**Standard-size digital servo with output arm**

**Who and why**
- Builders of walking robots, robot arms and large radio-controlled models need a strong position actuator that drops into the usual servo bay.
- Volume: 20,000 a year.

**Performance at 8.4 V**
- 35 kg·cm class: 3.38 N·m at stall, in both directions.
- Rated 1.13 N·m in repeated work: 4.8 kg on the arm at 24 mm.
- 347°/s without load.
- 180° of travel for pulses of 500 to 2500 µs. It knows its position when switched on.
- Free play at the arm: 1.5° at most.
- Survives occasional stalls, and being turned past its range by hand when unpowered.

**Fit**
- Opening 41 × 20.6 mm in plate up to 3 mm thick. Servos stand side by side, so the body stays within that width above the plate too.
- Four M4 screws on 49.5 × 10 mm.
- Output axis on the opening's long centreline, 10 mm from its middle.
- At most 30 mm below the plate's top face and 22 mm above it, arm and screws included.
- Mass with arm: 85 g at most.

**Arm**
- Fits the 25-tooth, 5.9 mm servo spline with an M3 centre screw.
- M3 link screws at 20 and 24 mm.
- No play on the spline under reversing load. Removable.

**Electrical**
- 4 to 8.4 V from a receiver or servo driver, 5 A at most.
- Lead leaves below the plate at the output end and reaches 250 mm. Three-way socket, 2.54 mm pitch, supply in the middle.
- A 20 N tug on the lead must not reach its electrical joints.

**Environment**
- Dry and dusty. No water rating.

## Design

**What the torque asks for**

Stall torque sizes the strength and the rated load sizes the wear. At 24 mm, 3.38 N·m is 141 N on the link. At 1.13 N·m it is 47 N, or 4.8 kg. Stall torque and free speed together mean a peak output of 3.38 × 6.06 / 4 = 5.1 W. With 60 % gear efficiency the motor must peak near 8.5 W.

A brushed iron-core motor, 17 mm across and 17.8 mm long, gives 16 mN·m at 5 A and 22,800 rpm free. With a winding for 20,600 rpm the arm would reach 347°/s only if the gears had no drag. The motor needs a two-wire bridge only. In a body 20.16 mm wide it leaves room for a real wall; a 20 mm motor would leave none. It stands upright, since lying down it would need a right-angle stage.

**Folding 356:1 into a 41 mm bay**

The motor needs about 356:1. Three stages would need about 7.1:1 each. With a 10-tooth last pinion at module 0.5, that makes an output wheel of 71 teeth, 36.5 mm across, in a 20.6 mm width. Four stages fit: 51/9 × 51/12 × 38/9 × 35/10 = 355.9.

Laid out in a row, the four centre distances (9, 9.4, 9.4 and 11.2 mm) add up to 39 mm. With half the motor and half the output wheel the row is 56.4 mm long. So I fold it. Gears 1 and 3 share one centre pin, low and high. Gear 2 stands almost over the motor, on a hollow tower that bridges the motor pinion. Its tall hub lifts the drive to the top level.

The modules grow with the load, from 0.3 through 0.4 to 0.5. Flank thinning shrinks the other way, from 0.07 mm at the motor to 0.02 mm at the output, because early play is divided by the later ratios. The small pinions have positive profile shift against undercut.

Wheels and pinions are separate pieces of 16MnCr5, hobbed, case-hardened and pressed together. In one piece, the hob could not run out past the larger wheel. The motor pinion is brass.

**The output shaft and its bearings**

At stall the last mesh pushes with 3.38 N·m / 8.22 mm = 411 N. The output wheel sits between two 6 × 13 × 3.5 mm ball bearings, 14.7 mm apart. The upper one gets 411 × 7.7/14.7 = 215 N from the teeth and, at the worst arm angle, 141 × 24.95/14.7 = 239 N from the link. That is about 450 N. The lower one sees about 300 N with the arm the other way. A plain bush at the top would cost 0.15 × 450 N × 3 mm = 0.2 N·m of friction, 6 % of the stall torque, so I pay for the balls.

The output gear is one piece of 16MnCr5 from wheel to spline. Round the M3 thread the spline's root is 5.3 mm, and stall torsion there is about 130 MPa. The spline's module of 0.22 is finer than my hobs, so the blank is metal injection moulded with the spline and the sensor slot. The wheel is then turned and hobbed, and the journals are ground.

The centre pin is 100Cr6, 1.985 mm thick, with 10.65 mm free between its bushes. The last mesh alone bends it by 411 × (10.65/4 − 4.5/8) = 863 N·mm, or about 1,100 MPa at stall and a third of that at rated load. That calls for hardened steel.

**A case in four layers**

At stall, held to 5 A, the motor can take 5² × 8.4 / 5.5 = 38 W. In its 16 g of steel that is about 5 K a second. A nylon jacket would keep the heat in, so the middle layer is aluminium 6063, with heat-sink compound round the motor. It is sawn from an extruded section that already holds the motor seat and four open screw channels. Only the ends, the bore and the lead's notch are machined.

The other layers are PA6-GF30, injection moulded, which at this volume gives towers, bosses and tabs without machining. They need draft and an open pull. The gear deck carries the lower bearing, the tower, the centre pin's bush and the motor. The motor's boss enters the deck with 0.01 mm of play a side, while the aluminium seat has 0.1 mm. The deck alone therefore sets the first gear centre. The top cover holds the upper bearing and bushes and has the mounting tabs, so most of the arm's load goes straight to the frame.

Four 2 × 32 mm screws from below clamp all four layers and reach 7.4 mm into the top cover.

**Knowing where the arm is**

A magnetic sensor on the main board would sit 16 mm below the output shaft, so it would need a second board. A potentiometer fits directly under the shaft. It turns right round and has 220° of track. Its slit blade springs into the output's slot without play. With no stop inside, an output forced past its range hits nothing.

The control board lies flat at the bottom, soldered to the motor's tags. It carries an H-bridge and a current shunt. Three short wires bring the sensor to a keyed plug, and no wire crosses the moving joint. The lead leaves through a rubber grommet whose inner flange takes a tug to the case.

**The arm**

A plain splined socket would rattle under reversing load. The arm's hub is therefore slit, and two M2 screws close it on the spline. The arm is milled from 6061-T6.

**Putting it together**

1. Press the bushes and lower bearing into the deck. Slide gear 1 under the tower's roof and press the centre pin through it.
2. Screw on the motor; fit the output gear, potentiometer, gear 2 and gear 3, and grease the gears.
3. Stick the felt washer under the top cover's roof and press the upper bearing in after it. Fit the cover, then slide the aluminium case over the motor.
4. Fit the grommet and board, solder the motor tags, close the bottom and drive the four screws.
5. Add label and arm.

For service, with the arm off, the same four screws free the top cover, and the gears lie open with the wiring untouched.

**Check against the brief**

- **Stall torque:** at 5 A, 16 mN·m × 355.9 × 0.6 = 3.4 N·m. To be tested, as the efficiency is assumed.
- **Stall strength:** the upper bearing's 450 N (500 N with the link at 20 mm) is over its static rating of 440 N, the pin is highly stressed, and the nylon at the upper bearing may reach an estimated 80 MPa. All this stays open: the bearing must become one rated above 500 N, and the pin under all its meshes, the last pinion's teeth and the nylon, moist and warm, are to be worked out. The firmware, not yet written, is to cut the drive after 2 s of stall. That warms the motor as a whole by about 10 K but the winding far more, which is to be worked out from its copper. Then to be tested.
- **Rated load:** forces are a third of those at stall. Holding it takes about 1.65 A and puts 4 W into the motor, so the temperature in still air is to be tested. Wear and fatigue of teeth, pin and nylon in repeated work still need their sums.
- **Speed:** to be tested. 22,800 / 355.9 = 64.1 rpm, 384°/s, before gear drag. The drag may take 37°/s of that, nearly 10 %, or about 1.7 mN·m at the motor. A winding for 20,600 rpm would leave no margin, and one much faster than this would give less than 16 mN·m at the 5 A allowed.
- **Travel and position at switch-on:** to be tested. The 180° fit on 220° of track, off which the sensor reads zero, but the firmware that turns pulses into angles is still to be written.
- **Forced past its range:** there is no stop to break, but the load on the teeth when a hand drives the gears backwards isn't shown and has to be worked out.
- **Free play:** about 0.9° estimated at nominal centres. Moulded seats scatter, so it is to be worked out with them at their limits, then tested against the 1.5° allowed. With the tower's seat at its limit, the second mesh's contact ratio may fall to about 0.9 and run roughly, so that seat's 0.12 mm zone must be narrowed until the ratio stays above 1.
- **Opening and width:** width met, 20.16 mm of 20.6; entry into the opening to be tested. The body is 40.16 mm long, but the grommet stands out 3.8 mm, so the servo is tilted in with an estimated 0.1 mm of squeeze on the rubber. That is to be tried in 3 mm plate.
- **Screws and output axis:** met, 4.4 mm holes on 49.5 × 10 mm, and the axis on the centreline, 10 mm from the middle.
- **Height:** met, 26.9 mm of 30 below the plate's top face and 19.95 mm of 22 above it, to the centre screw's head.
- **Mass:** my budget is 68.5 g, and an estimate by pieces comes to about 73 g. Both are under 85 g; to be weighed.
- **Arm:** spline (25 teeth, 5.9 mm), M3 centre screw, M3 link holes at 20 and 24 mm and removal met; it comes off once its three screws are loosened and the centre one is out. Freedom from play under reversal is to be tested.
- **Supply:** the motor alone would take 5.5 A at stall; the firmware is to limit it to 5 A, also in reversal. That and running at 4 V are to be tested. Only the plug guards against reversed supply; whether the board needs its own guard is a question for the buyer, still open.
- **Lead:** met, about 290 mm outside the case for the 250 mm asked, with the supply in the middle of a 2.54 mm socket. The 20 N tug is to be tested.
- **Environment:** spigots and lips keep dust out; to be tested. The gap of about 0.2 mm round the output shaft would lead dust to an open bearing, so a felt washer, 1 mm thick and glued under the top cover's roof, closes it on the shaft; its drag counts against the speed. There are no other seals.
- **Volume:** 20,000 a year isn't shown until cycle times are worked out. The processes suit it, with moulds for the plastic layers and the output gear's blank, and bar work for the other gears.

design.py (build123d, millimetres) builds the pieces and their assembly, and ends with product, the parts list, where each made piece names the folder of its shop programs. Its other words: bodies: what moves as one, the first standing still; joins: how the copies of a body hold; joints: a tree, each at 0 in the pose drawn; couples: gears, screws, belts and cables; cables: drawn only; order: each copy with the way it comes from, and how far; show: about six seconds of the product at work; stands: false if it is held, hung or bolted down; mounted: what a wall, door or bench holds; yearly: how many are made in a year; spec: the ratings, loads, sizes and flows of such a product; drives: what moves each axis; tools: tool points with their payload; tolerances: datums, sizes and fits that matter, by piece. Part 1 of 2:

FILE: design.py
"""Standard-size 35 kg cm digital servo with a clamping arm."""

import math
from collections import namedtuple

from build123d import *


# ---- Case: four layers on four screws ----
CASE_L, CASE_W, CASE_H, CASE_R = 40.16, 20.16, 40.05, 1.2
MIDDLE_Z, DECK_Z, COVER_Z = 4.4, 24.0, 26.3  # the three seams
DRAFT = 0.6
SCREW_X, SCREW_Y = 17.8, 7.8
SCREW_CLEAR, SCREW_PILOT, SCREW_BOSS_R = 2.2, 1.6, 2.0
CASE_SCREW_D, CASE_SCREW_L, CASE_SCREW_Z = 2.0, 32.0, 1.7
SEAM_BREAK = 0.1
SPIGOT_PLAY, LIP_H = 0.15, 0.9  # a side, nylon in aluminium
LEAD_IN, EDGE_BREAK, ROOT_R = 0.3, 0.15, 0.4

# ---- Axes: output, centre pin, motor, and gear 2 above the motor ----
OUTPUT_X = -10.0
CENTRE_X = OUTPUT_X + 11.2
MOTOR_X = CENTRE_X + 9.0
GEAR_2_X = CENTRE_X + 9.4
ARM_ANGLE = 86.0

# ---- Bottom cover ----
FOOT_CHAMFER, HEAD_NOTCH_R = 0.7, 2.1
BOTTOM_FLOOR, BOTTOM_WALL, LEDGE_R, RECESS_Z, LIP_GAP = 1.0, 2.0, 3.2, 3.1, 8.0
GUIDE_X, GUIDE_Y, GUIDE_T, GUIDE_L, GUIDE_TOP = -11.5, 7.75, 1.2, 1.7, 6.6

# ---- Middle case ----
MIDDLE_WALL, REBATE_RIM, REBATE_R = 1.3, 1.0, 1.4
REBATE_TOP, REBATE_BOTTOM = 2.5, 1.1
SEAT_D, SEAT_WALL, SEAT_LEAD_IN = 17.2, 1.2, 0.25  # the deck locates the motor; heat-sink compound fills its play here
CHANNEL_D, CHANNEL_GAP = 2.3, 1.6
NOTCH_W, NOTCH_H = 6.0, 2.6  # about a third in the bottom cover

# ---- Gear deck ----
DECK_UNDER, DECK_FLOOR, DECK_WALL = 21.7, 23.0, 2.0
LIP_X, LIP_PLAY, KEY_W = (-5.2, 15.0), 0.05, 2.0  # lips and keys locate the top cover, which swells as the deck does
PIN_BOSS_D, RIB_T, WHEEL_ROOM = 6.6, 1.0, 0.3
TOWER_D, TOWER_ROOF, TOWER_TOP = 6.4, 25.35, 29.4
WINDOW_PLUG_R, MOTOR_BOSS_PLAY = 3.5, 0.01  # gear 1 reaches the motor pinion through the tower
HOUSING_D, HOUSING_FLOOR = 15.8, 1.1  # round the lower bearing
CHEEK_L, CHEEK_H, POT_PLAY, POT_SCREW_X, POT_BOSS_D, POT_PILOT, POT_NIP = 8.0, 2.5, 0.05, -2.7, 3.5, 1.3, 0.15

# ---- Top cover ----
SHOULDER_Z, CROWN_Z, COVER_WALL, ROOF_T = 36.2, 38.6, 1.0, 1.1
CROWN_BASE, CROWN_TOP = (-19.1, 18.8, 9.0), (-18.8, 17.7, 8.5)  # from x, to x, half width
CROWN_CORNERS, CROWN_EDGE_R, CROWN_BLEND_R, SHOULDER_EDGE_R = (1.2, 2.4), 0.5, 0.3, 0.3
BOSS_BASE_D, BOSS_TOP_D, BOSS_EDGE_R, BOSS_BLEND_R, OUTPUT_HOLE_D = 13.2, 11.0, 0.8, 0.5, 6.4
TAB_SPAN, TAB_W, TAB_Z, TAB_T, TAB_R = 55.0, 18.8, 26.9, 2.2, 1.6
MOUNT_PITCH, MOUNT_ACROSS, MOUNT_D, MOUNT_SLOT = 49.5, 10.0, 4.4, 2.6  # standard servo bay, M4 screws
GUSSET_T, GUSSET_H, GUSSET_FLAT, GUSSET_L, GUSSET_TOE, GUSSET_EDGE_R = 1.1, 2.3, 1.5, 4.8, 1.0, 0.25
LABEL_X, LABEL_L, LABEL_W, LABEL_R, LABEL_T, LABEL_SUNK = 10.0, 12.4, 14.6, 1.4, 0.1, 0.25
COVER_BOSS_Z, BEARING_BOSS_D, BEARING_TIE_W, DOME_D, PILOT_TOP = 34.2, 15.4, 5.0, 9.2, 35.2

# ---- Bearings, centre pin and bushes ----
# At stall, with the arm at its worst angle, the upper bearing carries 450 N and the lower 300 N; their static rating is 440 N.
BEARING_BORE, BEARING_D, BEARING_W = 6.0, 13.0, 3.5  # 686A (ISO 618/6), the open one; with shields it would be 5 wide
INNER_RING_D, OUTER_RING_BORE, RING_RELIEF = 8.0, 11.2, 0.2
SEAT_GRIP = 0.05  # on the diameter, so that the outer rings stay tight when the nylon swells
SEAT_POSITION, PIN_SEAT_POSITION, BUSH_POSITION = 0.12, 0.1, 0.03  # zones for the axes of the moulded seats, the centre pin's seats and the deck bush
OUTPUT_END_PLAY = 0.15  # the case screws must not preload the bearings
FELT_D, FELT_T = 9.0, 1.0  # under the top cover's roof, to keep dust from the upper bearing
LOWER_BEARING_Z, UPPER_BEARING_Z = DECK_FLOOR - BEARING_W, COVER_BOSS_Z
PIN_D, PIN_L = 1.985, 15.3
JOURNAL_2_D = 1.96  # its play lets the second pinion lean between its bushes, which sit in two mouldings
BUSH_BORE, PINION_BORE = 2.0, 2.03  # the pinions are reamed over size, as the quench moves their bores
BUSH_D, BUSH_L, BUSH_GRIP, BUSH_PROUD = 4.0, 3.0, 0.03, 0.1
DECK_BUSH_D, DECK_BUSH_BORE, FLANGE_D, FLANGE_T = 4.5, 1.95, 5.5, 0.45  # the centre pin is pressed into it
TOWER_BUSH_Z, UPPER_BUSH_Z = TOWER_TOP + BUSH_PROUD - BUSH_L, COVER_BOSS_Z - BUSH_PROUD

# ---- Gear train: 51/9 x 51/12 x 38/9 x 35/10 = 355.9 to 1 ----
# Teeth and fits together leave 0.9 degrees of play at the output. Each wheel is pressed on its pinion, so that both can be hobbed.
Teeth = namedtuple("Teeth", "module count shift tip backlash pressure", defaults=(0.0, 20))
MOTOR_PINION, WHEEL_1 = Teeth(0.3, 9, 0.5, 3.56), Teeth(0.3, 51, -0.5, 15.56, 0.07)  # module 0.3 is the finest hob
PINION_1, WHEEL_2 = Teeth(0.3, 12, 0.6, 4.54), Teeth(0.3, 51, -0.76, 15.4, 0.065)
PINION_2, WHEEL_3 = Teeth(0.4, 9, 0.55, 4.78), Teeth(0.4, 38, -0.55, 15.56, 0.05)
PINION_3, OUTPUT_WHEEL = Teeth(0.5, 10, 0.55, 6.5), Teeth(0.5, 35, -0.65, 17.8, 0.02)
DEDENDUM, HOB_TIP_R = 1.25, 0.38  # in modules
MOTOR_PINION_Z, MOTOR_PINION_L, MOTOR_PINION_BORE = 22.85, 2.2, 1.5
GEAR_1_Z, GEAR_1_L, WHEEL_1_T, WHEEL_1_BORE = 23.5, 3.1, 1.3, 3.2
GEAR_2_Z, WHEEL_2_T, WHEEL_2_BORE = 25.05, 1.3, 3.0
HUB_2_D, HUB_2_H, HUB_2_BORE, HUB_2_WEB, PINION_2_L, JOURNAL_2_L = 9.0, 6.25, 6.9, 1.75, 2.65, 2.9
GEAR_3_Z, GEAR_3_L, WHEEL_3_T, WHEEL_3_BORE = 33.95, 7.3, 2.4, 4.2  # it hangs from this height, pinion down
WHEEL_GRIP, WHEEL_3_GRIP = 0.025, 0.035  # on the diameter, between seats ground to H6 and h6

# ---- Output gear; z from its lower end ----
SPLINE = Teeth(0.22, 25, 0.8, 5.9, 0.0, 30)  # the 25-tooth servo spline
OUTPUT_L, SPLINE_L, SPLINE_CHAMFER, SPLINE_CHAMFER_L = 24.5, 4.1, 0.5, 0.9
JOURNAL_D, COLLAR_D, COLLAR_R = 5.995, 6.6, 0.2  # a push fit in both inner rings
COLLAR_L = UPPER_BEARING_Z - DECK_FLOOR - OUTPUT_END_PLAY
OUTPUT_TEETH_Z, OUTPUT_TEETH_T = 7.2, 4.5
OUTPUT_TEETH_CHAMFER = 0.4  # the wheel's lower rim clears the first pinion when that floats up its pin
POT_SLOT_L, POT_SLOT_W, POT_SLOT_DEPTH = 4.2, 1.6, 3.0
OUTPUT_THREAD, OUTPUT_THREAD_L, OUTPUT_DRILL, OUTPUT_DRILL_L = 3.0, 5.8, 2.5, 6.8  # M3, depths
OUTPUT_CORE_D = 1.5  # cored right through, for an even section

# ---- Arm; x along it, z from the underside of its hub ----
HUB_D, HUB_H = 14.4, 5.7
SOCKET_H, SOCKET_MINOR_D, SOCKET_MOUTH_D = 3.5, 5.5, 6.2  # for the 25-tooth servo spline
CHIP_ROOM = 0.5  # the broach stops this far short of the socket's floor; the spline's chamfer lies there
ARM_T, NECK_W, TIP_W, NECK_BLEND_R, ARM_EDGE = 3.6, 8.0, 7.0, 6.0, 0.2
LINK_HOLES, LINK_THREAD, LINK_BOSS_D, LINK_BOSS_H, LINK_BOSS_R = (20.0, 24.0), 3.0, 5.6, 1.7, 1.7
RECESS_D, RECESS_DEPTH, CENTRE_HOLE_D = 8.2, 1.0, 3.2
SLIT_W, RELIEF_X, RELIEF_D = 0.8, 9.0, 2.5
CLAMP_X, CLAMP_Z, CLAMP_SEAT, CLAMP_SPOT_D = 5.2, 2.4, {1: 3.3, -1: 4.5}, 4.0
CLAMP_THREAD, CLAMP_CLEAR, CLAMP_SCREW_L, CENTRE_SCREW_L = 2.0, 2.2, 8.0, 6.0
ARM_Z = LOWER_BEARING_Z + OUTPUT_L - SOCKET_H

# ---- Motor, potentiometer, board ----
MOTOR_D, MOTOR_L, MOTOR_BOSS_D, MOTOR_BOSS_H = 17.0, 17.8, 4.0, 1.0
MOTOR_SHAFT_D, MOTOR_SHAFT_L, MOTOR_SCREW_Y, MOTOR_SCREW_D, MOTOR_SCREW_L = 1.5, 3.3, 5.5, 1.6, 4.0
MOTOR_TAG_Y, MOTOR_TAG, MOTOR_KNURL_D = 5.8, (1.5, 0.3, 2.0), 1.55
POT_Z = LOWER_BEARING_Z - HOUSING_FLOOR
POT_W, POT_H, POT_COLLAR_D, POT_COLLAR_H, POT_SHAFT_D, POT_END_PLAY = 11.0, 4.5, 4.2, 0.8, 3.0, 0.2
POT_BLADE_T, POT_BLADE_L, POT_BLADE_SLIT = 1.66, 2.9, 0.35  # slit, so that it springs into the output's slot and can slide there
POT_TAG_X, POT_TAG_PITCH, POT_TAG_DROP, POT_SCREW_D, POT_SCREW_L = -6.1, 2.5, 1.5, 1.6, 4.0
BOARD_L, BOARD_W, BOARD_T, BOARD_Z, BOARD_PLAY = 35.8, 15.6, 1.0, 2.5, 0.2
TAG_SLOT = (1.7, 0.6)  # plated slots on the motor's flat tags locate the board while it is soldered
LEAD_PADS, LEAD_HOLE = [(-11.5, 2.4 * j) for j in (1, 0, -1)], 1.0  # ground, supply, signal
SOCKET_AT, SENSOR_PITCH = (-5.2, -5.0), 1.0  # JST SH
SENSOR_SOCKET, SENSOR_PLUG = (5.0, 2.9, 4.25), (4.0, 1.9, 5.0)  # JST SH
SENSOR_PLUG_Z = BOARD_Z + BOARD_T + 1.3
SENSOR_WIRE_D = 0.55  # AWG 30 for 0.7 mA

# ---- Lead ----
CORE_D, LEAD_Z = 1.4, 4.8
GROMMET_W, GROMMET_H, GROMMET_R, GROMMET_OUT, GROMMET_TAPER = 7.6, 3.5, 1.2, 3.8, 4  # low enough to tilt into a 41 mm servo bay
GROMMET_FLANGE, GROMMET_FLANGE_TOP, GROMMET_SQUEEZE, LEAD_GRIP = 2.0, 2.3, 0.3, 0.1
PLUG_L, PLUG_W, PLUG_T, PLUG_PITCH, CONTACT_W = 14.0, 7.9, 2.7, 2.54, 1.7  # three-way servo socket
LATCH_X, LATCH_L, LATCH_W, WINDOW_L = 4.5, 3.5, 1.1, 2.5

GEAR_STEEL, PIN_STEEL = "case-hardening steel 16MnCr5", "bearing steel 100Cr6"
SCREW_SPOTS = [(i * SCREW_X, j * SCREW_Y) for i in (-1, 1) for j in (-1, 1)]
FLIP = Rot(X=180)
ON_FLOOR = (Align.CENTER, Align.CENTER, Align.MIN)
HANGING = (Align.CENTER, Align.CENTER, Align.MAX)


def level(z):
    return Plane.XY.offset(z)


def edges_at(builder, z):
    return builder.edges().filter_by(Plane.XY).filter_by_position(Axis.Z, z - 0.001, z + 0.001)


def root_d(teeth):
    return teeth.module * (teeth.count - 2 * DEDENDUM + 2 * teeth.shift)


def polar(radius, angle, z=0.0):
    return Vector(radius * math.cos(angle), radius * math.sin(angle), z)


def involute(teeth, inner_d):
    """Radius and angle from the tooth's middle, along a flank from that diameter to the tip."""
    pressure, pitch_r = math.radians(teeth.pressure), teeth.module * teeth.count / 2
    thickness = teeth.module * (math.pi / 2 + 2 * teeth.shift * math.tan(pressure)) - teeth.backlash
    radii = [(inner_d + (teeth.tip - inner_d) * (k / 5) ** 1.5) / 2 for k in range(6)]
    rolls = [math.acos(min(pitch_r * math.cos(pressure) / r, 1)) for r in radii]
    return [(r, thickness / (2 * pitch_r) + math.tan(pressure) - pressure - math.tan(a) + a) for r, a in zip(radii, rolls)]


def root_fillet(teeth):
    """Radius and angle from the tooth's middle, along the curve that the hob's round tip leaves, from the root to the flank."""
    pressure, pitch_r, tip_r = math.radians(teeth.pressure), teeth.module * teeth.count / 2, HOB_TIP_R * teeth.module
    depth = (DEDENDUM - teeth.shift) * teeth.module - tip_r
    land = teeth.module * (math.pi / 4 - (DEDENDUM - HOB_TIP_R) * math.tan(pressure)) - tip_r / math.cos(pressure) + teeth.backlash / 2
    points = []
    for normal in (math.radians(a) for a in (90, 55, 35, 25, teeth.pressure)):
        rolled = depth / math.tan(normal)
        x, y = rolled + tip_r * math.cos(normal), pitch_r - depth - tip_r * math.sin(normal)
        points.append((math.hypot(x, y), math.pi / teeth.count - math.atan2(x, y) + (rolled - land) / pitch_r))
    return points


def toothed(teeth, z=0.0, inner_d=None):
    """The section of a gear at height z, its first tooth on +x; with inner_d, that of a spline, whose roots are plain."""
    root = [] if inner_d else root_fillet(teeth)
    flank = involute(teeth, inner_d or 2 * root[-1][0])
    pitch, edges = 2 * math.pi / teeth.count, []
    for turn in (n * pitch for n in range(teeth.count)):
        rising, falling = [polar(r, turn - a, z) for r, a in flank], [polar(r, turn + a, z) for r, a in reversed(flank)]
        edges += [Edge.make_spline(rising), Edge.make_three_point_arc(rising[-1], polar(teeth.tip / 2, turn, z), falling[0]), Edge.make_spline(falling)]
        if root:
            edges.append(Edge.make_spline([falling[-1], *[polar(r, turn + a, z) for r, a in root[-2::-1]], *[polar(r, turn + pitch - a, z) for r, a in root[:-1] + flank[:1]]]))
        else:
            edges.append(Edge.make_three_point_arc(falling[-1], polar(inner_d / 2, turn + pitch / 2, z), polar(inner_d / 2, turn + pitch - flank[0][1], z)))
    return Face(Wire(edges))


def arm_socket():
    """The teeth of the arm's broached spline."""
    return SPLINE._replace(tip=SPLINE.tip + 0.04, backlash=-0.02)


def inset(wall, z, corner_r, bosses=0.0):
    """The case's outline moved in by wall, at height z, less the four screw bosses of that radius."""
    with BuildSketch(level(z), mode=Mode.PRIVATE) as outline:
        RectangleRounded(CASE_L - 2 * wall, CASE_W - 2 * wall, corner_r)
        if bosses:
            add(corners(bosses), mode=Mode.SUBTRACT)
    return outline.sketch


def corners(radius, spots=SCREW_SPOTS):
    """Corner patches, round about the case screws and open to the outside."""
    with BuildSketch(mode=Mode.PRIVATE) as patches:
        with Locations(*[(x + math.copysign(5 - radius, x), y + math.copysign(5 - radius, y)) for x, y in spots]):
            RectangleRounded(10, 10, radius)
    return patches.sketch


def seat(diameter, depth):
    """A flat-bottomed hole with its lead-in; the mouth is at z = 0."""
    with BuildPart(mode=Mode.PRIVATE) as hole:
        Cylinder(diameter / 2, depth, align=HANGING)
        Cone(diameter / 2, diameter / 2 + LEAD_IN, LEAD_IN, align=HANGING)
    return hole.part


def rims(builder, diameter):
    """The circular edges of that diameter."""
    return builder.edges().filter_by(GeomType.CIRCLE).filter_by(lambda e: abs(2 * e.radius - diameter) < 0.001)


def make_bottom_cover():
    lip_inset, notch_z = REBATE_RIM + SPIGOT_PLAY, LEAD_Z - NOTCH_H / 2
    with BuildPart() as cover:
        extrude(inset(0, MIDDLE_Z, CASE_R), amount=-MIDDLE_Z, taper=DRAFT)
        chamfer(cover.edges().group_by(Axis.Z)[0], FOOT_CHAMFER)
        extrude(inset(lip_inset, MIDDLE_Z, 0.5, SCREW_BOSS_R), amount=LIP_H)
        chamfer(cover.edges().group_by(Axis.Z)[-1], LEAD_IN)
        # Room for the board, with a lead-in, and ledges in the corners
        loft([inset(BOTTOM_WALL - flare, MIDDLE_Z + LIP_H - LEAD_IN + flare, 0.5) for flare in (0, LEAD_IN)], ruled=True, mode=Mode.SUBTRACT)
        extrude(inset(BOTTOM_WALL, BOARD_Z, 0.5, SCREW_BOSS_R), amount=MIDDLE_Z, mode=Mode.SUBTRACT)
        extrude(inset(BOTTOM_WALL, BOTTOM_FLOOR, 0.5, LEDGE_R), amount=BOARD_Z - BOTTOM_FLOOR, mode=Mode.SUBTRACT)
        fillet(edges_at(cover, BOTTOM_FLOOR), ROOT_R)
        # Two guides enter notches in the board; turned end for end, the cover stands 4 mm open on them
        with BuildSketch(level(BOTTOM_FLOOR)):
            with Locations((GUIDE_X, -GUIDE_Y), (GUIDE_X, GUIDE_Y)):
                RectangleRounded(GUIDE_T, GUIDE_L, ROOT_R)
        extrude(amount=GUIDE_TOP - BOTTOM_FLOOR, taper=DRAFT)
        chamfer(cover.edges().group_by(Axis.Z)[-1], LEAD_IN)
        # Notches for the screw heads, and screw holes
        extrude(corners(HEAD_NOTCH_R), amount=CASE_SCREW_Z, mode=Mode.SUBTRACT)
        with Locations(*SCREW_SPOTS):
            Hole(SCREW_CLEAR / 2)
        # Recesses for the motor's end
        with Locations((MOTOR_X, 0, RECESS_Z)):
            Box(LIP_GAP, CASE_W - 2 * lip_inset, MIDDLE_Z, align=ON_FLOOR, mode=Mode.SUBTRACT)
            Box(CASE_L - 2 * (MOTOR_X + lip_inset), LIP_GAP, MIDDLE_Z, align=ON_FLOOR, mode=Mode.SUBTRACT)
        # Notch for the grommet's neck, recess for its flange, and a gap in the lip
        with Locations((-CASE_L / 2, 0, notch_z)):
            Box(2 * BOTTOM_WALL, NOTCH_W, NOTCH_H, align=ON_FLOOR, mode=Mode.SUBTRACT)
        with Locations((MIDDLE_WALL + GROMMET_FLANGE / 2 - CASE_L / 2, 0, RECESS_Z)):
            Box(GROMMET_FLANGE, LIP_GAP, MIDDLE_Z, align=ON_FLOOR, mode=Mode.SUBTRACT)
        with Locations((-CASE_L / 2, 0, MIDDLE_Z)):
            Box(2 * BOTTOM_WALL, LIP_GAP, LIP_H, align=ON_FLOOR, mode=Mode.SUBTRACT)
    return cover.part


def middle_section(seat_d):
    """The extruded section: motor seat, room for sensor and board, four open screw channels."""
    with BuildSketch(mode=Mode.PRIVATE) as room:
        add(inset(MIDDLE_WALL, 0, 0.5, CHANNEL_D / 2 + 1.1))
        with Locations((MOTOR_X, 0)):
            Circle(SEAT_D / 2 + SEAT_WALL, mode=Mode.SUBTRACT)
            Rectangle(CASE_L, CASE_W, align=(Align.MIN, Align.CENTER), mode=Mode.SUBTRACT)
        fillet(room.vertices().group_by(Axis.X)[-1], 0.8)
    with BuildSketch(mode=Mode.PRIVATE) as section:
        RectangleRounded(CASE_L, CASE_W, CASE_R)
        add(room.sketch, mode=Mode.SUBTRACT)
        with Locations((MOTOR_X, 0)):
            Circle(seat_d / 2, mode=Mode.SUBTRACT)
        for x, y in SCREW_SPOTS:
            with Locations(Location((x, y), math.degrees(math.atan2(-y / SCREW_Y, -x / SCREW_X)))):
                Circle(CHANNEL_D / 2, mode=Mode.SUBTRACT)
                Rectangle(3.5, CHANNEL_GAP, align=(Align.MIN, Align.CENTER), mode=Mode.SUBTRACT)
    return section.sketch


def make_middle_case():
    with BuildPart() as case:
        extrude(middle_section(SEAT_D).moved(Pos(Z=MIDDLE_Z)), amount=DECK_Z - MIDDLE_Z)
        # Rebates that locate the deck and the bottom cover
        extrude(inset(REBATE_RIM, DECK_Z, REBATE_R), amount=-REBATE_TOP, mode=Mode.SUBTRACT)
        extrude(inset(REBATE_RIM, MIDDLE_Z, REBATE_R), amount=REBATE_BOTTOM, mode=Mode.SUBTRACT)
        # Lead-in for the motor
        with Locations((MOTOR_X, 0, DECK_Z - REBATE_TOP)):
            Cone(SEAT_D / 2 - SEAT_LEAD_IN, SEAT_D / 2 + SEAT_LEAD_IN, 2 * SEAT_LEAD_IN, align=HANGING, mode=Mode.SUBTRACT)
        # Notch for the grommet
        with Locations((-CASE_L / 2, 0, LEAD_Z)):
            Box(4, NOTCH_W, NOTCH_H, mode=Mode.SUBTRACT)
    return case.part


def tower_window():
    """The opening under the tower's roof: the motor's boss and pinion, and the side where gear 1 meets them."""
    with BuildSketch(level(DECK_UNDER), mode=Mode.PRIVATE) as window:
        with Locations((GEAR_2_X, 0)):
            Circle(WINDOW_PLUG_R)
        with Locations((CENTRE_X, 0)):
            Circle(WHEEL_1.tip / 2 + WHEEL_ROOM, mode=Mode.INTERSECT)
        with Locations((MOTOR_X, 0)):
            Circle(MOTOR_BOSS_D / 2 + MOTOR_BOSS_PLAY)
    return window.sketch


def make_gear_deck():
    lip_y = (CASE_W / 2 - DECK_WALL, CASE_W / 2 - COVER_WALL - LIP_PLAY)
    with BuildPart() as deck:
        # Tray: spigot, rim, and a lip along each side, parted for the cover's key
        extrude(inset(REBATE_RIM + SPIGOT_PLAY, DECK_UNDER, 0.5, SCREW_CLEAR / 2 + 0.1), amount=DECK_Z - DECK_UNDER)
        chamfer(deck.edges().group_by(Axis.Z)[0], LEAD_IN)
        extrude(inset(0, DECK_Z, CASE_R), amount=COVER_Z - DECK_Z)
        chamfer(deck.edges().group_by(Axis.Z)[-1], SEAM_BREAK)
        with BuildSketch(level(COVER_Z)):
            with Locations(*[(sum(LIP_X) / 2, j * sum(lip_y) / 2) for j in (-1, 1)]):
                Rectangle(LIP_X[1] - LIP_X[0], lip_y[1] - lip_y[0])
            with Locations((CENTRE_X, 0)):
                Rectangle(KEY_W + LIP_PLAY, CASE_W, mode=Mode.SUBTRACT)
        extrude(amount=LIP_H)
        chamfer(deck.edges().group_by(Axis.Z)[-1], LEAD_IN)
        extrude(inset(DECK_WALL, COVER_Z, 0.5, SCREW_BOSS_R), amount=DECK_FLOOR - COVER_Z, taper=DRAFT, mode=Mode.SUBTRACT)
        fillet(edges_at(deck, DECK_FLOOR), ROOT_R)
        with Locations((GEAR_2_X, 0, GEAR_2_Z - WHEEL_ROOM)):
            Cylinder(WHEEL_2.tip / 2 + WHEEL_ROOM, COVER_Z - GEAR_2_Z + WHEEL_ROOM, align=ON_FLOOR, mode=Mode.SUBTRACT)
        # Tower over the motor pinion, which carries the second pinion in a bush
        with BuildSketch(level(DECK_FLOOR)):
            with Locations((GEAR_2_X, 0)):
                Circle(TOWER_D / 2)
        extrude(amount=TOWER_TOP - DECK_FLOOR, taper=DRAFT)
        extrude(tower_window(), amount=TOWER_ROOF - DECK_UNDER, mode=Mode.SUBTRACT)
        with Locations((GEAR_2_X, 0, TOWER_TOP)):
            add(seat(BUSH_D - BUSH_GRIP, BUSH_L - BUSH_PROUD), mode=Mode.SUBTRACT)
        # Underside: housing for the lower bearing, two cheeks that clock the potentiometer, and the boss for its screw
        with BuildSketch(level(DECK_UNDER)):
            with Locations((OUTPUT_X, 0)):
                Circle(HOUSING_D / 2)
        extrude(amount=POT_Z - DECK_UNDER, taper=DRAFT)
        with Locations(*[(OUTPUT_X, j * (POT_W / 2 + POT_PLAY + RIB_T / 2), POT_Z) for j in (-1, 1)]):
            Box(CHEEK_L, RIB_T, CHEEK_H, align=HANGING)
        chamfer(deck.edges().group_by(Axis.Z)[0], LEAD_IN)
        with BuildSketch(level(DECK_UNDER)):
            with Locations((POT_SCREW_X, 0)):
                Circle(POT_BOSS_D / 2)
        extrude(amount=POT_Z - POT_H + POT_NIP - DECK_UNDER, taper=DRAFT)  # a little short, so that the screw's head grips the potentiometer
        with Locations((POT_SCREW_X, 0, POT_Z)):
            Cylinder(POT_PILOT / 2, POT_H, align=HANGING, mode=Mode.SUBTRACT)
        # The bearing is sunk into the floor, which takes the side load of the last mesh in its own plane
        with Locations((OUTPUT_X, 0, DECK_FLOOR)):
            add(seat(BEARING_D - SEAT_GRIP, BEARING_W), mode=Mode.SUBTRACT)
            Cylinder(OUTER_RING_BORE / 2, BEARING_W + RING_RELIEF, align=HANGING, mode=Mode.SUBTRACT)
        with Locations(Pos(OUTPUT_X, 0, POT_Z) * FLIP):
            add(seat(POT_COLLAR_D + POT_PLAY, HOUSING_FLOOR), mode=Mode.SUBTRACT)
        # Holes: deck bush, motor screws, case screws
        with Locations((CENTRE_X, 0, DECK_UNDER)):
            Cylinder((DECK_BUSH_D - BUSH_GRIP) / 2, DECK_FLOOR - DECK_UNDER, align=ON_FLOOR, mode=Mode.SUBTRACT)
        with Locations((MOTOR_X, -MOTOR_SCREW_Y), (MOTOR_X, MOTOR_SCREW_Y)):
            Cylinder(MOTOR_SCREW_D / 2 + 0.1, CASE_H, align=ON_FLOOR, mode=Mode.SUBTRACT)
        with Locations(*SCREW_SPOTS):
            Cylinder(SCREW_CLEAR / 2, CASE_H, align=ON_FLOOR, mode=Mode.SUBTRACT)
    return deck.part


def crown_outline(size, z, wall=0.0):
    x0, x1, half = size
    with BuildSketch(level(z), mode=Mode.PRIVATE) as outline:
        with Locations(((x0 + x1) / 2, 0)):
            Rectangle(x1 - x0 - 2 * wall, 2 * (half - wall))
        for end, radius in zip((0, -1), CROWN_CORNERS):
            fillet(outline.vertices().group_by(Axis.X)[end], radius)
    return outline.sketch


def label_outline(z, margin=0.0):
    with BuildSketch(level(z), mode=Mode.PRIVATE) as outline:
        RectangleRounded(LABEL_L + 2 * margin, LABEL_W + 2 * margin, LABEL_R + margin)
    return outline.sketch


def make_top_cover():
    ceiling, tab_top, wall_x = CROWN_Z - ROOF_T, TAB_Z + TAB_T, CASE_L / 2
    with BuildPart() as cover:
        # Skin: walls, shoulder, crown and output boss, with their blends
        extrude(inset(0, COVER_Z, CASE_R), amount=SHOULDER_Z - COVER_Z, taper=DRAFT)
        fillet(cover.edges().group_by(Axis.Z)[-1], SHOULDER_EDGE_R)
        loft([crown_outline(CROWN_BASE, SHOULDER_Z), crown_outline(CROWN_TOP, CROWN_Z)], ruled=True)
        fillet(cover.edges().group_by(Axis.Z)[-1], CROWN_EDGE_R)
        fillet(cover.faces().filter_by(Plane.XY).sort_by(Axis.Z)[1].inner_wires()[0].edges(), CROWN_BLEND_R)
        with Locations((OUTPUT_X, 0, CROWN_Z)):
            Cone(BOSS_BASE_D / 2, BOSS_TOP_D / 2, CASE_H - CROWN_Z, align=ON_FLOOR)
        fillet(cover.edges().group_by(Axis.Z)[-1], BOSS_EDGE_R)
        fillet(rims(cover, BOSS_BASE_D), BOSS_BLEND_R)
        extrude(label_outline(CROWN_Z, 0.15).moved(Pos(LABEL_X, 0)), amount=-LABEL_SUNK, mode=Mode.SUBTRACT)
        # Mounting tabs with their slotted holes and gussets
        with BuildSketch(level(TAB_Z)):
            RectangleRounded(TAB_SPAN, TAB_W, TAB_R)
            with GridLocations(MOUNT_PITCH, MOUNT_ACROSS, 2, 2):
                Circle(MOUNT_D / 2, mode=Mode.SUBTRACT)
            with GridLocations(TAB_SPAN, MOUNT_ACROSS, 2, 2):
                Rectangle(TAB_SPAN - MOUNT_PITCH, MOUNT_SLOT, mode=Mode.SUBTRACT)
        extrude(amount=TAB_T)
        with BuildPart() as gussets:
            with BuildSketch(Plane.XZ) as side:
                half = [(wall_x + GUSSET_L, tab_top), (wall_x + GUSSET_L, tab_top + GUSSET_TOE), (wall_x + GUSSET_FLAT, tab_top + GUSSET_H)]
                Polygon(*half, *[(-x, z) for x, z in reversed(half)], align=None)
                fillet(side.vertices().filter_by(lambda v: v.Y > tab_top + 0.1), 2 * GUSSET_EDGE_R)
            extrude(amount=GUSSET_T / 2, both=True)
            fillet(gussets.edges().filter_by(Plane.XZ).filter_by(lambda e: e.center().Z > tab_top + 0.1 and abs(e.center().Y) > 0.1), GUSSET_EDGE_R)
        # Gear room, with a screw boss in each corner and more room round the output wheel
        extrude(inset(COVER_WALL, COVER_Z, 0.5, SCREW_BOSS_R), amount=SHOULDER_Z - COVER_WALL - COVER_Z, taper=DRAFT, mode=Mode.SUBTRACT)
        attic = loft([crown_outline(CROWN_BASE, SHOULDER_Z - COVER_WALL, COVER_WALL), crown_outline(CROWN_TOP, ceiling, COVER_WALL - 0.1)], ruled=True, mode=Mode.PRIVATE)
        room = extrude(inset(COVER_WALL, COVER_Z, 0.5, SCREW_BOSS_R), amount=CROWN_Z - COVER_Z, taper=DRAFT, mode=Mode.PRIVATE)
        add(attic & room, mode=Mode.SUBTRACT)
        with BuildSketch(level(COVER_Z)):
            with Locations((OUTPUT_X, 0)):
                Circle(OUTPUT_WHEEL.tip / 2 + WHEEL_ROOM)
        extrude(amount=LOWER_BEARING_Z + OUTPUT_TEETH_Z + OUTPUT_TEETH_T + 2 * WHEEL_ROOM - COVER_Z, taper=DRAFT, mode=Mode.SUBTRACT)
        with Locations(*[(x, y, COVER_Z) for x, y in SCREW_SPOTS]):
            Cone(SCREW_PILOT / 2 + 0.03, SCREW_PILOT / 2 - 0.05, PILOT_TOP - COVER_Z, align=ON_FLOOR, mode=Mode.SUBTRACT)
            Cone(CASE_SCREW_D / 2 + 0.1, SCREW_PILOT / 2, 0.5, align=ON_FLOOR, mode=Mode.SUBTRACT)
        # Keys that enter the deck's lips
        with BuildSketch(level(COVER_Z)):
            with Locations(*[(CENTRE_X, j * (CASE_W / 2 - COVER_WALL - 0.1)) for j in (-1, 1)]):
                Rectangle(KEY_W, RIB_T)
        extrude(amount=SHOULDER_Z - COVER_WALL - COVER_Z, taper=-DRAFT)
        # Bosses for the upper bearing and the two bushes, tied to the walls
        with BuildSketch(level(COVER_BOSS_Z)):
            with Locations((OUTPUT_X, 0)):
                Circle(BEARING_BOSS_D / 2)
                Rectangle(GEAR_2_X - OUTPUT_X, RIB_T, align=(Align.MIN, Align.CENTER))
                Rectangle(BEARING_TIE_W, CASE_W - COVER_WALL)
                Rectangle(wall_x + OUTPUT_X - COVER_WALL / 2, RIB_T, align=(Align.MAX, Align.CENTER))
            with Locations((CENTRE_X, 0), (GEAR_2_X, 0)):
                Circle(PIN_BOSS_D / 2)
                Rectangle(RIB_T, CASE_W - COVER_WALL)
        bosses = extrude(amount=ceiling - COVER_BOSS_Z, taper=-DRAFT, mode=Mode.PRIVATE)
        add(bosses & (attic + (room & Box(CASE_L, CASE_W, SHOULDER_Z - COVER_WALL, align=ON_FLOOR, mode=Mode.PRIVATE))))
        with Locations(*[Pos(x, 0, COVER_BOSS_Z) * FLIP for x in (CENTRE_X, GEAR_2_X)]):
            add(seat(BUSH_D - BUSH_GRIP, BUSH_L - BUSH_PROUD), mode=Mode.SUBTRACT)
        with Locations(Pos(OUTPUT_X, 0, UPPER_BEARING_Z) * FLIP):
            add(seat(BEARING_D - SEAT_GRIP, BEARING_W), mode=Mode.SUBTRACT)
        with Locations((OUTPUT_X, 0, UPPER_BEARING_Z + BEARING_W)):
            Cone(OUTER_RING_BORE / 2, DOME_D / 2, CASE_H - ROOF_T - UPPER_BEARING_Z - BEARING_W, align=ON_FLOOR, mode=Mode.SUBTRACT)
            Cylinder(OUTPUT_HOLE_D / 2, CASE_H, align=ON_FLOOR, mode=Mode.SUBTRACT)
    return cover.part


def make_label():
    with BuildPart() as label:
        extrude(label_outline(0), amount=LABEL_T)
    return label.part


def make_bush():
    """Its outside is knurled to bite into the plastic; the knurl is drawn plain"""
    with BuildPart() as bush:
        Cylinder(BUSH_D / 2, BUSH_L, align=ON_FLOOR)
        Hole(BUSH_BORE / 2)
        chamfer(rims(bush, BUSH_D), EDGE_BREAK)
        chamfer(rims(bush, BUSH_BORE), LEAD_IN)
    return bush.part


def make_deck_bush():
    """Its flange stops it on the deck's floor and carries gear 1. The knurl is drawn plain"""
    shank = DECK_FLOOR - DECK_UNDER
    with BuildPart() as bush:
        Cylinder(DECK_BUSH_D / 2, shank, align=ON_FLOOR)
        chamfer(bush.edges().group_by(Axis.Z)[0], EDGE_BREAK)
        with Locations((0, 0, shank)):
            Cylinder(FLANGE_D / 2, FLANGE_T, align=ON_FLOOR)
        Hole(DECK_BUSH_BORE / 2)
        chamfer(rims(bush, DECK_BUSH_BORE).sort_by(Axis.Z)[-1], EDGE_BREAK)
    return bush.part


def make_centre_pin():
    with BuildPart() as pin:
        Cylinder(PIN_D / 2, PIN_L, align=ON_FLOOR)
        chamfer(rims(pin, PIN_D), LEAD_IN)
    return pin.part


def make_motor_pinion():
    with BuildPart() as gear:
        extrude(toothed(MOTOR_PINION), amount=MOTOR_PINION_L)
        Hole(MOTOR_PINION_BORE / 2)
    return gear.part


def plain_wheel(teeth, width, bore):
    """Its pinion is pressed in from above."""
    with BuildPart() as wheel:
        extrude(toothed(teeth), amount=width)
        with Locations((0, 0, width)):
            add(seat(bore, width), mode=Mode.SUBTRACT)
    return wheel.part


def hollow_pinion(teeth, length, seat_l, seat_d, lead_in):
    """It runs on the centre pin; its wheel is pressed on the seat at z = 0, against the ends of the teeth."""
    with BuildPart() as pinion:
        Cylinder(seat_d / 2, seat_l, align=ON_FLOOR)
        chamfer(pinion.edges().group_by(Axis.Z)[0], EDGE_BREAK)
        extrude(toothed(teeth, seat_l), amount=length - seat_l)
        Hole(PINION_BORE / 2)
        chamfer(rims(pinion, PINION_BORE), lead_in)
    return pinion.part


def make_first_gear():
    return plain_wheel(WHEEL_1, WHEEL_1_T, WHEEL_1_BORE)


def make_first_pinion():
    return hollow_pinion(PINION_1, GEAR_1_L, WHEEL_1_T, WHEEL_1_BORE + WHEEL_GRIP, EDGE_BREAK)


def make_second_gear():
    """Its hollow hub stands over the deck's tower and lifts the pinion to the top level."""
    with BuildPart() as gear:
        extrude(toothed(WHEEL_2), amount=WHEEL_2_T)
        Cylinder(HUB_2_D / 2, HUB_2_H, align=ON_FLOOR)
        chamfer(gear.edges().group_by(Axis.Z)[-1], LEAD_IN)
        with Locations(FLIP):
            add(seat(HUB_2_BORE, HUB_2_H - HUB_2_WEB), mode=Mode.SUBTRACT)
        with Locations((0, 0, HUB_2_H)):
            add(seat(WHEEL_2_BORE, HUB_2_H), mode=Mode.SUBTRACT)
    return gear.part


def make_second_pinion():
    """Cut on its own shaft, which runs in two bushes; z = 0 is the lower end of its teeth."""
    with BuildPart() as pinion:
        with Locations((0, 0, -HUB_2_WEB - JOURNAL_2_L)):
            Cylinder(JOURNAL_2_D / 2, HUB_2_WEB + PINION_2_L + 2 * JOURNAL_2_L, align=ON_FLOOR)
        chamfer(rims(pinion, JOURNAL_2_D), LEAD_IN)
        Cylinder((WHEEL_2_BORE + WHEEL_GRIP) / 2, HUB_2_WEB, align=HANGING)
        chamfer(rims(pinion, WHEEL_2_BORE + WHEEL_GRIP).sort_by(Axis.Z)[0], EDGE_BREAK)
        extrude(toothed(PINION_2), amount=PINION_2_L)
    return pinion.part


def make_third_gear():
    return plain_wheel(WHEEL_3, WHEEL_3_T, WHEEL_3_BORE)


def make_third_pinion():
    return hollow_pinion(PINION_3, GEAR_3_L, WHEEL_3_T, WHEEL_3_BORE + WHEEL_3_GRIP, LEAD_IN)


def make_output_gear():
    spline_z, nose_r, rim_r = OUTPUT_L - SPLINE_L, SPLINE.tip / 2 - SPLINE_CHAMFER, OUTPUT_WHEEL.tip / 2 - OUTPUT_TEETH_CHAMFER
    with BuildPart() as gear:
        extrude(toothed(SPLINE, spline_z, root_d(SPLINE)), amount=SPLINE_L)
        with Locations((0, 0, OUTPUT_L)):
            Cone(nose_r + SPLINE_L * SPLINE_CHAMFER / SPLINE_CHAMFER_L, nose_r, SPLINE_L, align=HANGING, mode=Mode.INTERSECT)
        # A journal at each end, and between them the collar that the inner rings bear on, with the wheel
        Cylinder(JOURNAL_D / 2, spline_z, align=ON_FLOOR)
        chamfer(gear.edges().group_by(Axis.Z)[0], LEAD_IN)
        with Locations((0, 0, BEARING_W)):
            Cylinder(COLLAR_D / 2, COLLAR_L, align=ON_FLOOR)
        with BuildPart():
            extrude(toothed(OUTPUT_WHEEL, OUTPUT_TEETH_Z), amount=OUTPUT_TEETH_T)
            with Locations((0, 0, OUTPUT_TEETH_Z)):
                Cone(rim_r, rim_r + OUTPUT_TEETH_T, OUTPUT_TEETH_T, align=ON_FLOOR, mode=Mode.INTERSECT)
        fillet(rims(gear, COLLAR_D).sort_by(Axis.Z)[1:3], COLLAR_R)
        # Slot that turns the potentiometer
        with BuildSketch():
            SlotOverall(POT_SLOT_L, POT_SLOT_W)
        extrude(amount=POT_SLOT_DEPTH, mode=Mode.SUBTRACT)
        chamfer(gear.faces().sort_by(Axis.Z)[0].inner_wires()[0].edges(), LEAD_IN)
        # Tapped hole for the arm's screw
        with Locations((0, 0, OUTPUT_L)):
            CounterSinkHole(OUTPUT_THREAD / 2, OUTPUT_THREAD / 2 + 0.2, OUTPUT_THREAD_L, 90)
            Hole(OUTPUT_DRILL / 2, OUTPUT_DRILL_L)
        with Locations((0, 0, OUTPUT_L - OUTPUT_DRILL_L)):
            Cone(0, OUTPUT_DRILL / 2, 0.3 * OUTPUT_DRILL, align=HANGING, mode=Mode.SUBTRACT)
        Hole(OUTPUT_CORE_D / 2)
    return gear.part


def arm_outline():
    """Hub and tapered lever, blended."""
    with BuildSketch(mode=Mode.PRIVATE) as outline:
        Circle(HUB_D / 2)
        Polygon((0, -NECK_W / 2), (LINK_HOLES[1], -TIP_W / 2), (LINK_HOLES[1], TIP_W / 2), (0, NECK_W / 2), align=None)
        fillet(outline.vertices().filter_by_position(Axis.X, 1, HUB_D / 2), NECK_BLEND_R)
        with Locations((LINK_HOLES[1], 0)):
            Circle(TIP_W / 2)
    return outline.sketch


def link_bosses():
    """Two round bosses that run into each other, with a blended waist."""
    middle, half = sum(LINK_HOLES) / 2, (LINK_HOLES[1] - LINK_HOLES[0]) / 2
    reach = LINK_BOSS_D / 2 + LINK_BOSS_R
    blend_y, share = math.sqrt(reach**2 - half**2), LINK_BOSS_R / reach
    x, y = half * share, blend_y * (1 - share)
    with BuildSketch(mode=Mode.PRIVATE) as outline:
        with BuildLine():
            for k in (-1, 1):
                ThreePointArc((middle + k * x, -y), (middle + k * (half + LINK_BOSS_D / 2), 0), (middle + k * x, y))
                ThreePointArc((middle - x, k * y), (middle, k * (blend_y - LINK_BOSS_R)), (middle + x, k * y))
        make_face()
    return outline.sketch


def clamp_plane(side):
    """The seat of the clamp screw in front of the spline (1) or behind it (-1); its z points out of the hub."""
    return Plane((side * CLAMP_X, -side * CLAMP_SEAT[side], CLAMP_Z), x_dir=(1, 0, 0), z_dir=(0, -side, 0))


def make_arm():
    lever_z = HUB_H - ARM_T
    with BuildPart() as arm:
        extrude(arm_outline().moved(Pos(Z=lever_z)), amount=ARM_T)
        chamfer(arm.edges().group_by(Axis.Z)[-1], ARM_EDGE)
        Cylinder(HUB_D / 2, lever_z, align=ON_FLOOR)
        extrude(link_bosses().moved(Pos(Z=lever_z)), amount=LINK_BOSS_H, dir=(0, 0, -1))
        with Locations(*[(x, 0, HUB_H) for x in LINK_HOLES]):
            CounterSinkHole(LINK_THREAD / 2, LINK_THREAD / 2 + 0.25, HUB_H, 90)
        # Spline socket and the recess for the centre screw
        Cylinder(SOCKET_MINOR_D / 2, SOCKET_H, align=ON_FLOOR, mode=Mode.SUBTRACT)
        extrude(toothed(arm_socket(), inner_d=SOCKET_MINOR_D - 0.1), amount=SOCKET_H - CHIP_ROOM, mode=Mode.SUBTRACT)
        Cone(SOCKET_MOUTH_D / 2, SOCKET_MOUTH_D / 2 - 0.5, 0.5, align=ON_FLOOR, mode=Mode.SUBTRACT)
        with Locations((0, 0, HUB_H)):
            CounterBoreHole(CENTRE_HOLE_D / 2, RECESS_D / 2, RECESS_DEPTH, HUB_H)
        # Slit with its relief hole, and a clamp screw across it on each side of the spline
        with Locations((RELIEF_X, 0, 0)):
            Cylinder(RELIEF_D / 2, HUB_H, align=ON_FLOOR, mode=Mode.SUBTRACT)
            Box(RELIEF_X + HUB_D, SLIT_W, HUB_H, align=(Align.MAX, Align.CENTER, Align.MIN), mode=Mode.SUBTRACT)
        for side in (1, -1):
            with Locations(clamp_plane(side)):
                Cylinder(CLAMP_SPOT_D / 2, HUB_D, align=ON_FLOOR, mode=Mode.SUBTRACT)
                Cylinder(CLAMP_CLEAR / 2, CLAMP_SEAT[side], align=HANGING, mode=Mode.SUBTRACT)
                Cylinder(CLAMP_THREAD / 2, HUB_D, align=HANGING, mode=Mode.SUBTRACT)
    return arm.part


def make_grommet():
    """x = 0 is the outside of the case, z = 0 the middle of the lead, which is bonded into it.

    Its flange takes a pull on the lead to the case, and presses the end of the board onto the ledges."""
    neck_h = NOTCH_H + GROMMET_SQUEEZE
    with BuildPart() as grommet:
        with BuildSketch(Plane.YZ):
            RectangleRounded(GROMMET_W, GROMMET_H, GROMMET_R)
        extrude(amount=-GROMMET_OUT, taper=GROMMET_TAPER)
        with BuildSketch(Plane.YZ):
            Rectangle(NOTCH_W, neck_h)
        extrude(amount=MIDDLE_WALL)
        with BuildSketch(Plane.YZ.offset(MIDDLE_WALL)) as flange:
            with Locations((0, -neck_h / 2)):
                Rectangle(GROMMET_W, GROMMET_FLANGE_TOP + neck_h / 2, align=(Align.CENTER, Align.MIN))
            fillet(flange.vertices().group_by(Axis.Y)[-1], GROMMET_R)
        extrude(amount=GROMMET_FLANGE)
        extrude(Plane.YZ * lead_passage(), amount=GROMMET_OUT, both=True, mode=Mode.SUBTRACT)
    return grommet.part


def lead_passage():
    with BuildSketch(mode=Mode.PRIVATE) as passage:
        SlotOverall(3 * CORE_D - LEAD_GRIP, CORE_D - LEAD_GRIP)
    return passage.sketch


def make_control_board():
    """Its lead end lies on the bottom cover's ledges; the other end is cut clear of them, and hangs on the motor's tags."""
    with BuildPart() as board:
        with BuildSketch():
            Rectangle(BOARD_L, BOARD_W)
            add(corners(SCREW_BOSS_R + BOARD_PLAY, SCREW_SPOTS[:2]), mode=Mode.SUBTRACT)
            add(corners(LEDGE_R + BOARD_PLAY, SCREW_SPOTS[2:]), mode=Mode.SUBTRACT)
            with Locations((GUIDE_X, -GUIDE_Y), (GUIDE_X, GUIDE_Y)):
                RectangleRounded(GUIDE_T + 2 * BOARD_PLAY, GUIDE_L + 2 * BOARD_PLAY, ROOT_R + BOARD_PLAY, mode=Mode.SUBTRACT)
            with Locations((MOTOR_X, -MOTOR_TAG_Y), (MOTOR_X, MOTOR_TAG_Y)):
                SlotOverall(*TAG_SLOT, mode=Mode.SUBTRACT)
            with Locations(*LEAD_PADS):
                Circle(LEAD_HOLE / 2, mode=Mode.SUBTRACT)
        extrude(amount=BOARD_T)
    return board.part


# ---- Bought parts ----


def make_motor_can():
    """z = 0 is the mounting face."""
    with BuildPart() as can:
        Cylinder(MOTOR_D / 2, MOTOR_L, align=HANGING)
        fillet(rims(can, MOTOR_D), 0.6)
        Cylinder(MOTOR_BOSS_D / 2, MOTOR_BOSS_H, align=ON_FLOOR)
        with Locations((0, 0, -MOTOR_L)):
            Cylinder(2.5, DECK_UNDER - MOTOR_L - BOARD_Z - BOARD_T, align=HANGING)
            with Locations((0, -MOTOR_TAG_Y), (0, MOTOR_TAG_Y)):
                Box(*MOTOR_TAG, align=HANGING)
        with Locations((0, 0, 1 - MOTOR_L)):
            Cylinder(MOTOR_SHAFT_D / 2 + 0.02, MOTOR_L + MOTOR_BOSS_H, align=ON_FLOOR, mode=Mode.SUBTRACT)
        with Locations((0, 0, -4)):
            Cylinder(6.0, MOTOR_L - 8, align=HANGING, mode=Mode.SUBTRACT)
        with Locations((0, -MOTOR_SCREW_Y), (0, MOTOR_SCREW_Y)):
            Hole(MOTOR_SCREW_D / 2, 3.3)
    return can.part


def make_motor_rotor():
    with BuildPart() as rotor:
        with Locations((0, 0, MOTOR_SHAFT_L)):
            Cylinder(MOTOR_SHAFT_D / 2, MOTOR_SHAFT_L + MOTOR_L - 1.05, align=HANGING)
        chamfer(rotor.edges().group_by(Axis.Z)[-1], EDGE_BREAK)
        with Locations((0, 0, MOTOR_SHAFT_L - 0.3)):
            Cylinder(MOTOR_KNURL_D / 2, MOTOR_PINION_L - 0.4, align=HANGING)  # knurled for the pinion
        with Locations((0, 0, -4.1)):
            Cylinder(5.75, MOTOR_L - 8.2, align=HANGING)
    return rotor.part


def make_pot_body():
    """z = 0 is the face that lies on the deck."""
    with BuildPart() as pot:
        with BuildSketch():
            RectangleRounded(POT_W, POT_W, 0.8)
        extrude(amount=-POT_H)
        Cylinder(POT_COLLAR_D / 2, POT_COLLAR_H, align=ON_FLOOR)
        with Locations((0, 0, 1 - POT_H)):
            Cylinder(POT_SHAFT_D / 2 + 0.02, POT_H + POT_COLLAR_H, align=ON_FLOOR, mode=Mode.SUBTRACT)
        with Locations((0, 0, -1)):
            Cylinder(4.2, POT_H - 2, align=HANGING, mode=Mode.SUBTRACT)
        with Locations(*[(POT_TAG_X, j * POT_TAG_PITCH, 1 - POT_H) for j in (-1, 0, 1)]):
            Box(0.3, 1.0, 1 + POT_TAG_DROP, align=HANGING)
            Box(1.0, 1.0, 0.3, align=(Align.MIN, Align.CENTER, Align.MAX))
    return pot.part


def make_pot_shaft():
    blade_z, rotor_z = HOUSING_FLOOR - POT_END_PLAY, 1 + POT_END_PLAY - POT_H
    with BuildPart() as shaft:
        with Locations((0, 0, rotor_z)):
            Cylinder(POT_SHAFT_D / 2, blade_z + POT_BLADE_L - rotor_z, align=ON_FLOOR)
            Cylinder(4.0, POT_H - 2 - 2 * POT_END_PLAY, align=ON_FLOOR)
        with Locations(*[(0, j * (POT_BLADE_T + POT_SHAFT_D) / 2, blade_z) for j in (-1, 1)]):
            Box(POT_SHAFT_D, POT_SHAFT_D, POT_BLADE_L, align=ON_FLOOR, mode=Mode.SUBTRACT)
        chamfer(shaft.edges().group_by(Axis.Z)[-1], LEAD_IN)
        with Locations((0, 0, blade_z)):
            Box(POT_SHAFT_D + 1, POT_BLADE_SLIT, POT_BLADE_L, align=ON_FLOOR, mode=Mode.SUBTRACT)
    return shaft.part

def make_sensor_plug():
    """A rib off the middle keys it."""
    with BuildPart() as plug:
        Box(*SENSOR_PLUG, align=ON_FLOOR)
        with Locations((SENSOR_PITCH, SENSOR_PLUG[1] / 2, 0)):
            Box(0.5, 0.4, SENSOR_PLUG[2], align=ON_FLOOR)
        with Locations((0, 0, SENSOR_PLUG[2])), GridLocations(SENSOR_PITCH, 0, 3, 1):
            Box(0.7, 0.9, 1.5, align=HANGING, mode=Mode.SUBTRACT)
    return plug.part


def make_sensor_socket():
    with BuildPart() as socket:
        Box(*SENSOR_SOCKET, align=ON_FLOOR)
        with Locations((0, 0, SENSOR_PLUG_Z - BOARD_Z - BOARD_T)):
            Box(*SENSOR_PLUG, align=ON_FLOOR, mode=Mode.SUBTRACT)
            with Locations((SENSOR_PITCH, SENSOR_PLUG[1] / 2, 0)):
                Box(0.6, 0.5, SENSOR_PLUG[2], align=ON_FLOOR, mode=Mode.SUBTRACT)
    return socket.part


def ring(bore, outside):
    with BuildPart() as race:
        Cylinder(outside / 2, BEARING_W, align=ON_FLOOR)
        Hole(bore / 2)
    return race.part


def make_inner_ring():
    with BuildPart() as race:
        add(ring(BEARING_BORE, INNER_RING_D))
        with Locations((0, 0, RING_RELIEF)):
            Cylinder(OUTER_RING_BORE / 2 - 0.03, BEARING_W - 2 * RING_RELIEF, align=ON_FLOOR)
        Hole(BEARING_BORE / 2)
    return race.part


def make_outer_ring():
    return ring(OUTER_RING_BORE, BEARING_D)


def make_felt_washer():
    """Its bore is cut to 5.8 mm, so that it lies on the shaft; it is drawn as the shaft opens it."""
    with BuildPart() as washer:
        Cylinder(FELT_D / 2, FELT_T, align=ON_FLOOR)
        Hole(JOURNAL_D / 2 + 0.02)
    return washer.part


def screw(d, length, head_d, head_h, rim_h, top_d, socket=0.0, point=0.0, flange_d=0.0):
    """A domed-head screw with a hexagon socket of that size, or else a cross recess."""
    tip = point or 0.12 * d
    with BuildPart() as bolt:
        with BuildSketch(Plane.XZ):
            with BuildLine():
                Polyline((top_d / 2, head_h), (0, head_h), (0, -length), (0.1 * d if point else d / 2 - tip, -length), (d / 2, tip - length), (d / 2, 0), (head_d / 2, 0), (head_d / 2, rim_h))
                RadiusArc((head_d / 2, rim_h), (top_d / 2, head_h), -0.4 * head_d)
            make_face()
        revolve(axis=Axis.Z)
        if flange_d:
            Cylinder(flange_d / 2, 0.5, align=ON_FLOOR)
        with BuildSketch(level(head_h)):
            if socket:
                RegularPolygon(socket / 2, 6, major_radius=False)
            else:
                Rectangle(0.95 * d, 0.25 * d)
                Rectangle(0.25 * d, 0.95 * d)
        extrude(amount=-0.6 * head_h, mode=Mode.SUBTRACT)
    return bolt.part


def make_plug_housing():
    """The lead enters at x = 0; the pins of the receiver enter at the far end."""
    with BuildPart() as housing:
        Box(PLUG_L, PLUG_W, PLUG_T, align=(Align.MIN, Align.CENTER, Align.MIN))
        chamfer(housing.edges().filter_by(Axis.X).group_by(Axis.Z)[0], 0.5)  # the key
        with Locations(*[(0, j * PLUG_PITCH, PLUG_T / 2) for j in (-1, 0, 1)]):
            Box(PLUG_L - 1, CONTACT_W, CONTACT_W, align=(Align.MIN, Align.CENTER, Align.CENTER), mode=Mode.SUBTRACT)
            Box(PLUG_L, 0.9, 0.9, align=(Align.MIN, Align.CENTER, Align.CENTER), mode=Mode.SUBTRACT)
            # A window over each contact, and a latch, slit free on both sides, behind its barb
            with Locations((LATCH_X + LATCH_L + WINDOW_L / 2, 0, 0)):
                Box(WINDOW_L, CONTACT_W, PLUG_T, align=ON_FLOOR, mode=Mode.SUBTRACT)
            with Locations(*[(LATCH_X + LATCH_L / 2, k * (CONTACT_W + LATCH_W) / 4, 0) for k in (-1, 1)]):
                Box(LATCH_L, (CONTACT_W - LATCH_W) / 2, PLUG_T, align=ON_FLOOR, mode=Mode.SUBTRACT)
    return housing.part


def make_plug_contact():
    with BuildPart() as contact:
        with Locations((2, 0, 0)):
            Box(PLUG_L - 3, CONTACT_W, CONTACT_W, align=(Align.MIN, Align.CENTER, Align.CENTER))
        with Locations((PLUG_L - 1, 0, 0)):
            Box(6, 0.64, 0.64, align=(Align.MAX, Align.CENTER, Align.CENTER), mode=Mode.SUBTRACT)
        with Locations((LATCH_X + LATCH_L + 0.4, 0, CONTACT_W / 2)):
            Box(0.8, 0.8, 0.35, align=ON_FLOOR)  # the barb
    return contact.part


def meshed(angle, teeth, mate, toward):
    """How far a gear is turned so that it meshes with one that stands at angle and sees it in the direction toward."""
    return (toward + 180 - (angle - toward) * teeth.count / mate.count + 180 / mate.count) % 360


GEAR_3_ANGLE = meshed(ARM_ANGLE, OUTPUT_WHEEL, PINION_3, 0)
GEAR_2_ANGLE = meshed(GEAR_3_ANGLE, WHEEL_3, PINION_2, 0)
GEAR_1_ANGLE = meshed(GEAR_2_ANGLE, WHEEL_2, PINION_1, 180)
MOTOR_ANGLE = meshed(GEAR_1_ANGLE, WHEEL_1, MOTOR_PINION, 0)
ARM_PLACE = Location((OUTPUT_X, 0, ARM_Z), ARM_ANGLE)

# The red core's way from the grommet to the plug: x, y, z, and the roll of the flat lead there
LEAD_WAY = [(-24, 0, LEAD_Z, 0), (-31, -1.5, 3.6, 30), (-40, -2, 2.9, 45), (-50, -1.5, 3.1, 45), (-60, -1.5, 2.2, 45), (-69, -2.5, 1.8, 45), (-77.5, -5, 1.8, 45),
            (-86.5, -6.5, 1.8, 45), (-96, -7.7, 1.8, 45), (-105, -8.2, 1.8, 45), (-128, -11, 1.2, 15), (-150, -20, 0.75, 0), (-159, -38, 0.75, 0), (-151, -57, 0.75, 0),
            (-128, -68, 0.75, 0), (-96, -74, 0.75, 0), (-62, -80, 0.75, 0), (-44, -82, PLUG_T / 2, 0)]
PLUG_PLACE = Location((-36, -82, 0))


def lead_core(j):
    """One core of the flat lead, from its pad to its contact: j is 1 for brown, 0 for red, -1 for yellow."""
    way = [Vector(p[:3]) for p in LEAD_WAY]
    points = [((*LEAD_PADS[1 - j], BOARD_Z + BOARD_T), (-0.7, 0, 0.7)), ((-16.5, j * CORE_D, LEAD_Z), (-1, 0, 0))]
    for k, (*_, roll) in enumerate(LEAD_WAY):
        heading = (way[k + 1] - way[k - 1]).normalized() if 0 < k < len(way) - 1 else Vector(1 if k else -1, 0, 0)
        across = heading.cross(Vector(0, 0, 1)).normalized() * math.cos(math.radians(roll)) + Vector(0, 0, math.sin(math.radians(roll)))
        points.append((tuple(way[k] + across * (j * CORE_D)), tuple(heading)))
    points.append((tuple(PLUG_PLACE.position + Vector(2, -j * PLUG_PITCH, PLUG_T / 2)), (1, 0, 0)))
    return [["case", [round(v, 2) for v in at], [round(v, 2) for v in heading]] for at, heading in points]


def sensor_wire(j):
    """From a tag to the plug, in a loop that lets it be plugged in with the board outside the case."""
    tag_z, plug_top = POT_Z - POT_H - POT_TAG_DROP, SENSOR_PLUG_Z + SENSOR_PLUG[2]
    return [["case", [OUTPUT_X + POT_TAG_X, j * POT_TAG_PITCH, tag_z], [0, 0, -1]],
            ["case", [OUTPUT_X - 2.5, 3.5 + j, tag_z - 3], [0.7, 0.7, 0]],
            ["case", [SOCKET_AT[0] - 2 + j * SENSOR_PITCH, 2, plug_top + 1.5], [0.4, -0.9, 0.2]],
            ["case", [SOCKET_AT[0] + j * SENSOR_PITCH, SOCKET_AT[1] + 2, plug_top + 2], [0, -1, 0]],
            ["case", [SOCKET_AT[0] + j * SENSOR_PITCH, SOCKET_AT[1], plug_top], [0, 0, -1]]]


if __name__ == "__main__":
    bush, inner_ring, outer_ring, contact = make_bush(), make_inner_ring(), make_outer_ring(), make_plug_contact()
    case_screw = screw(CASE_SCREW_D, CASE_SCREW_L, 3.8, 1.66, 0.9, 2.6, point=1.6)
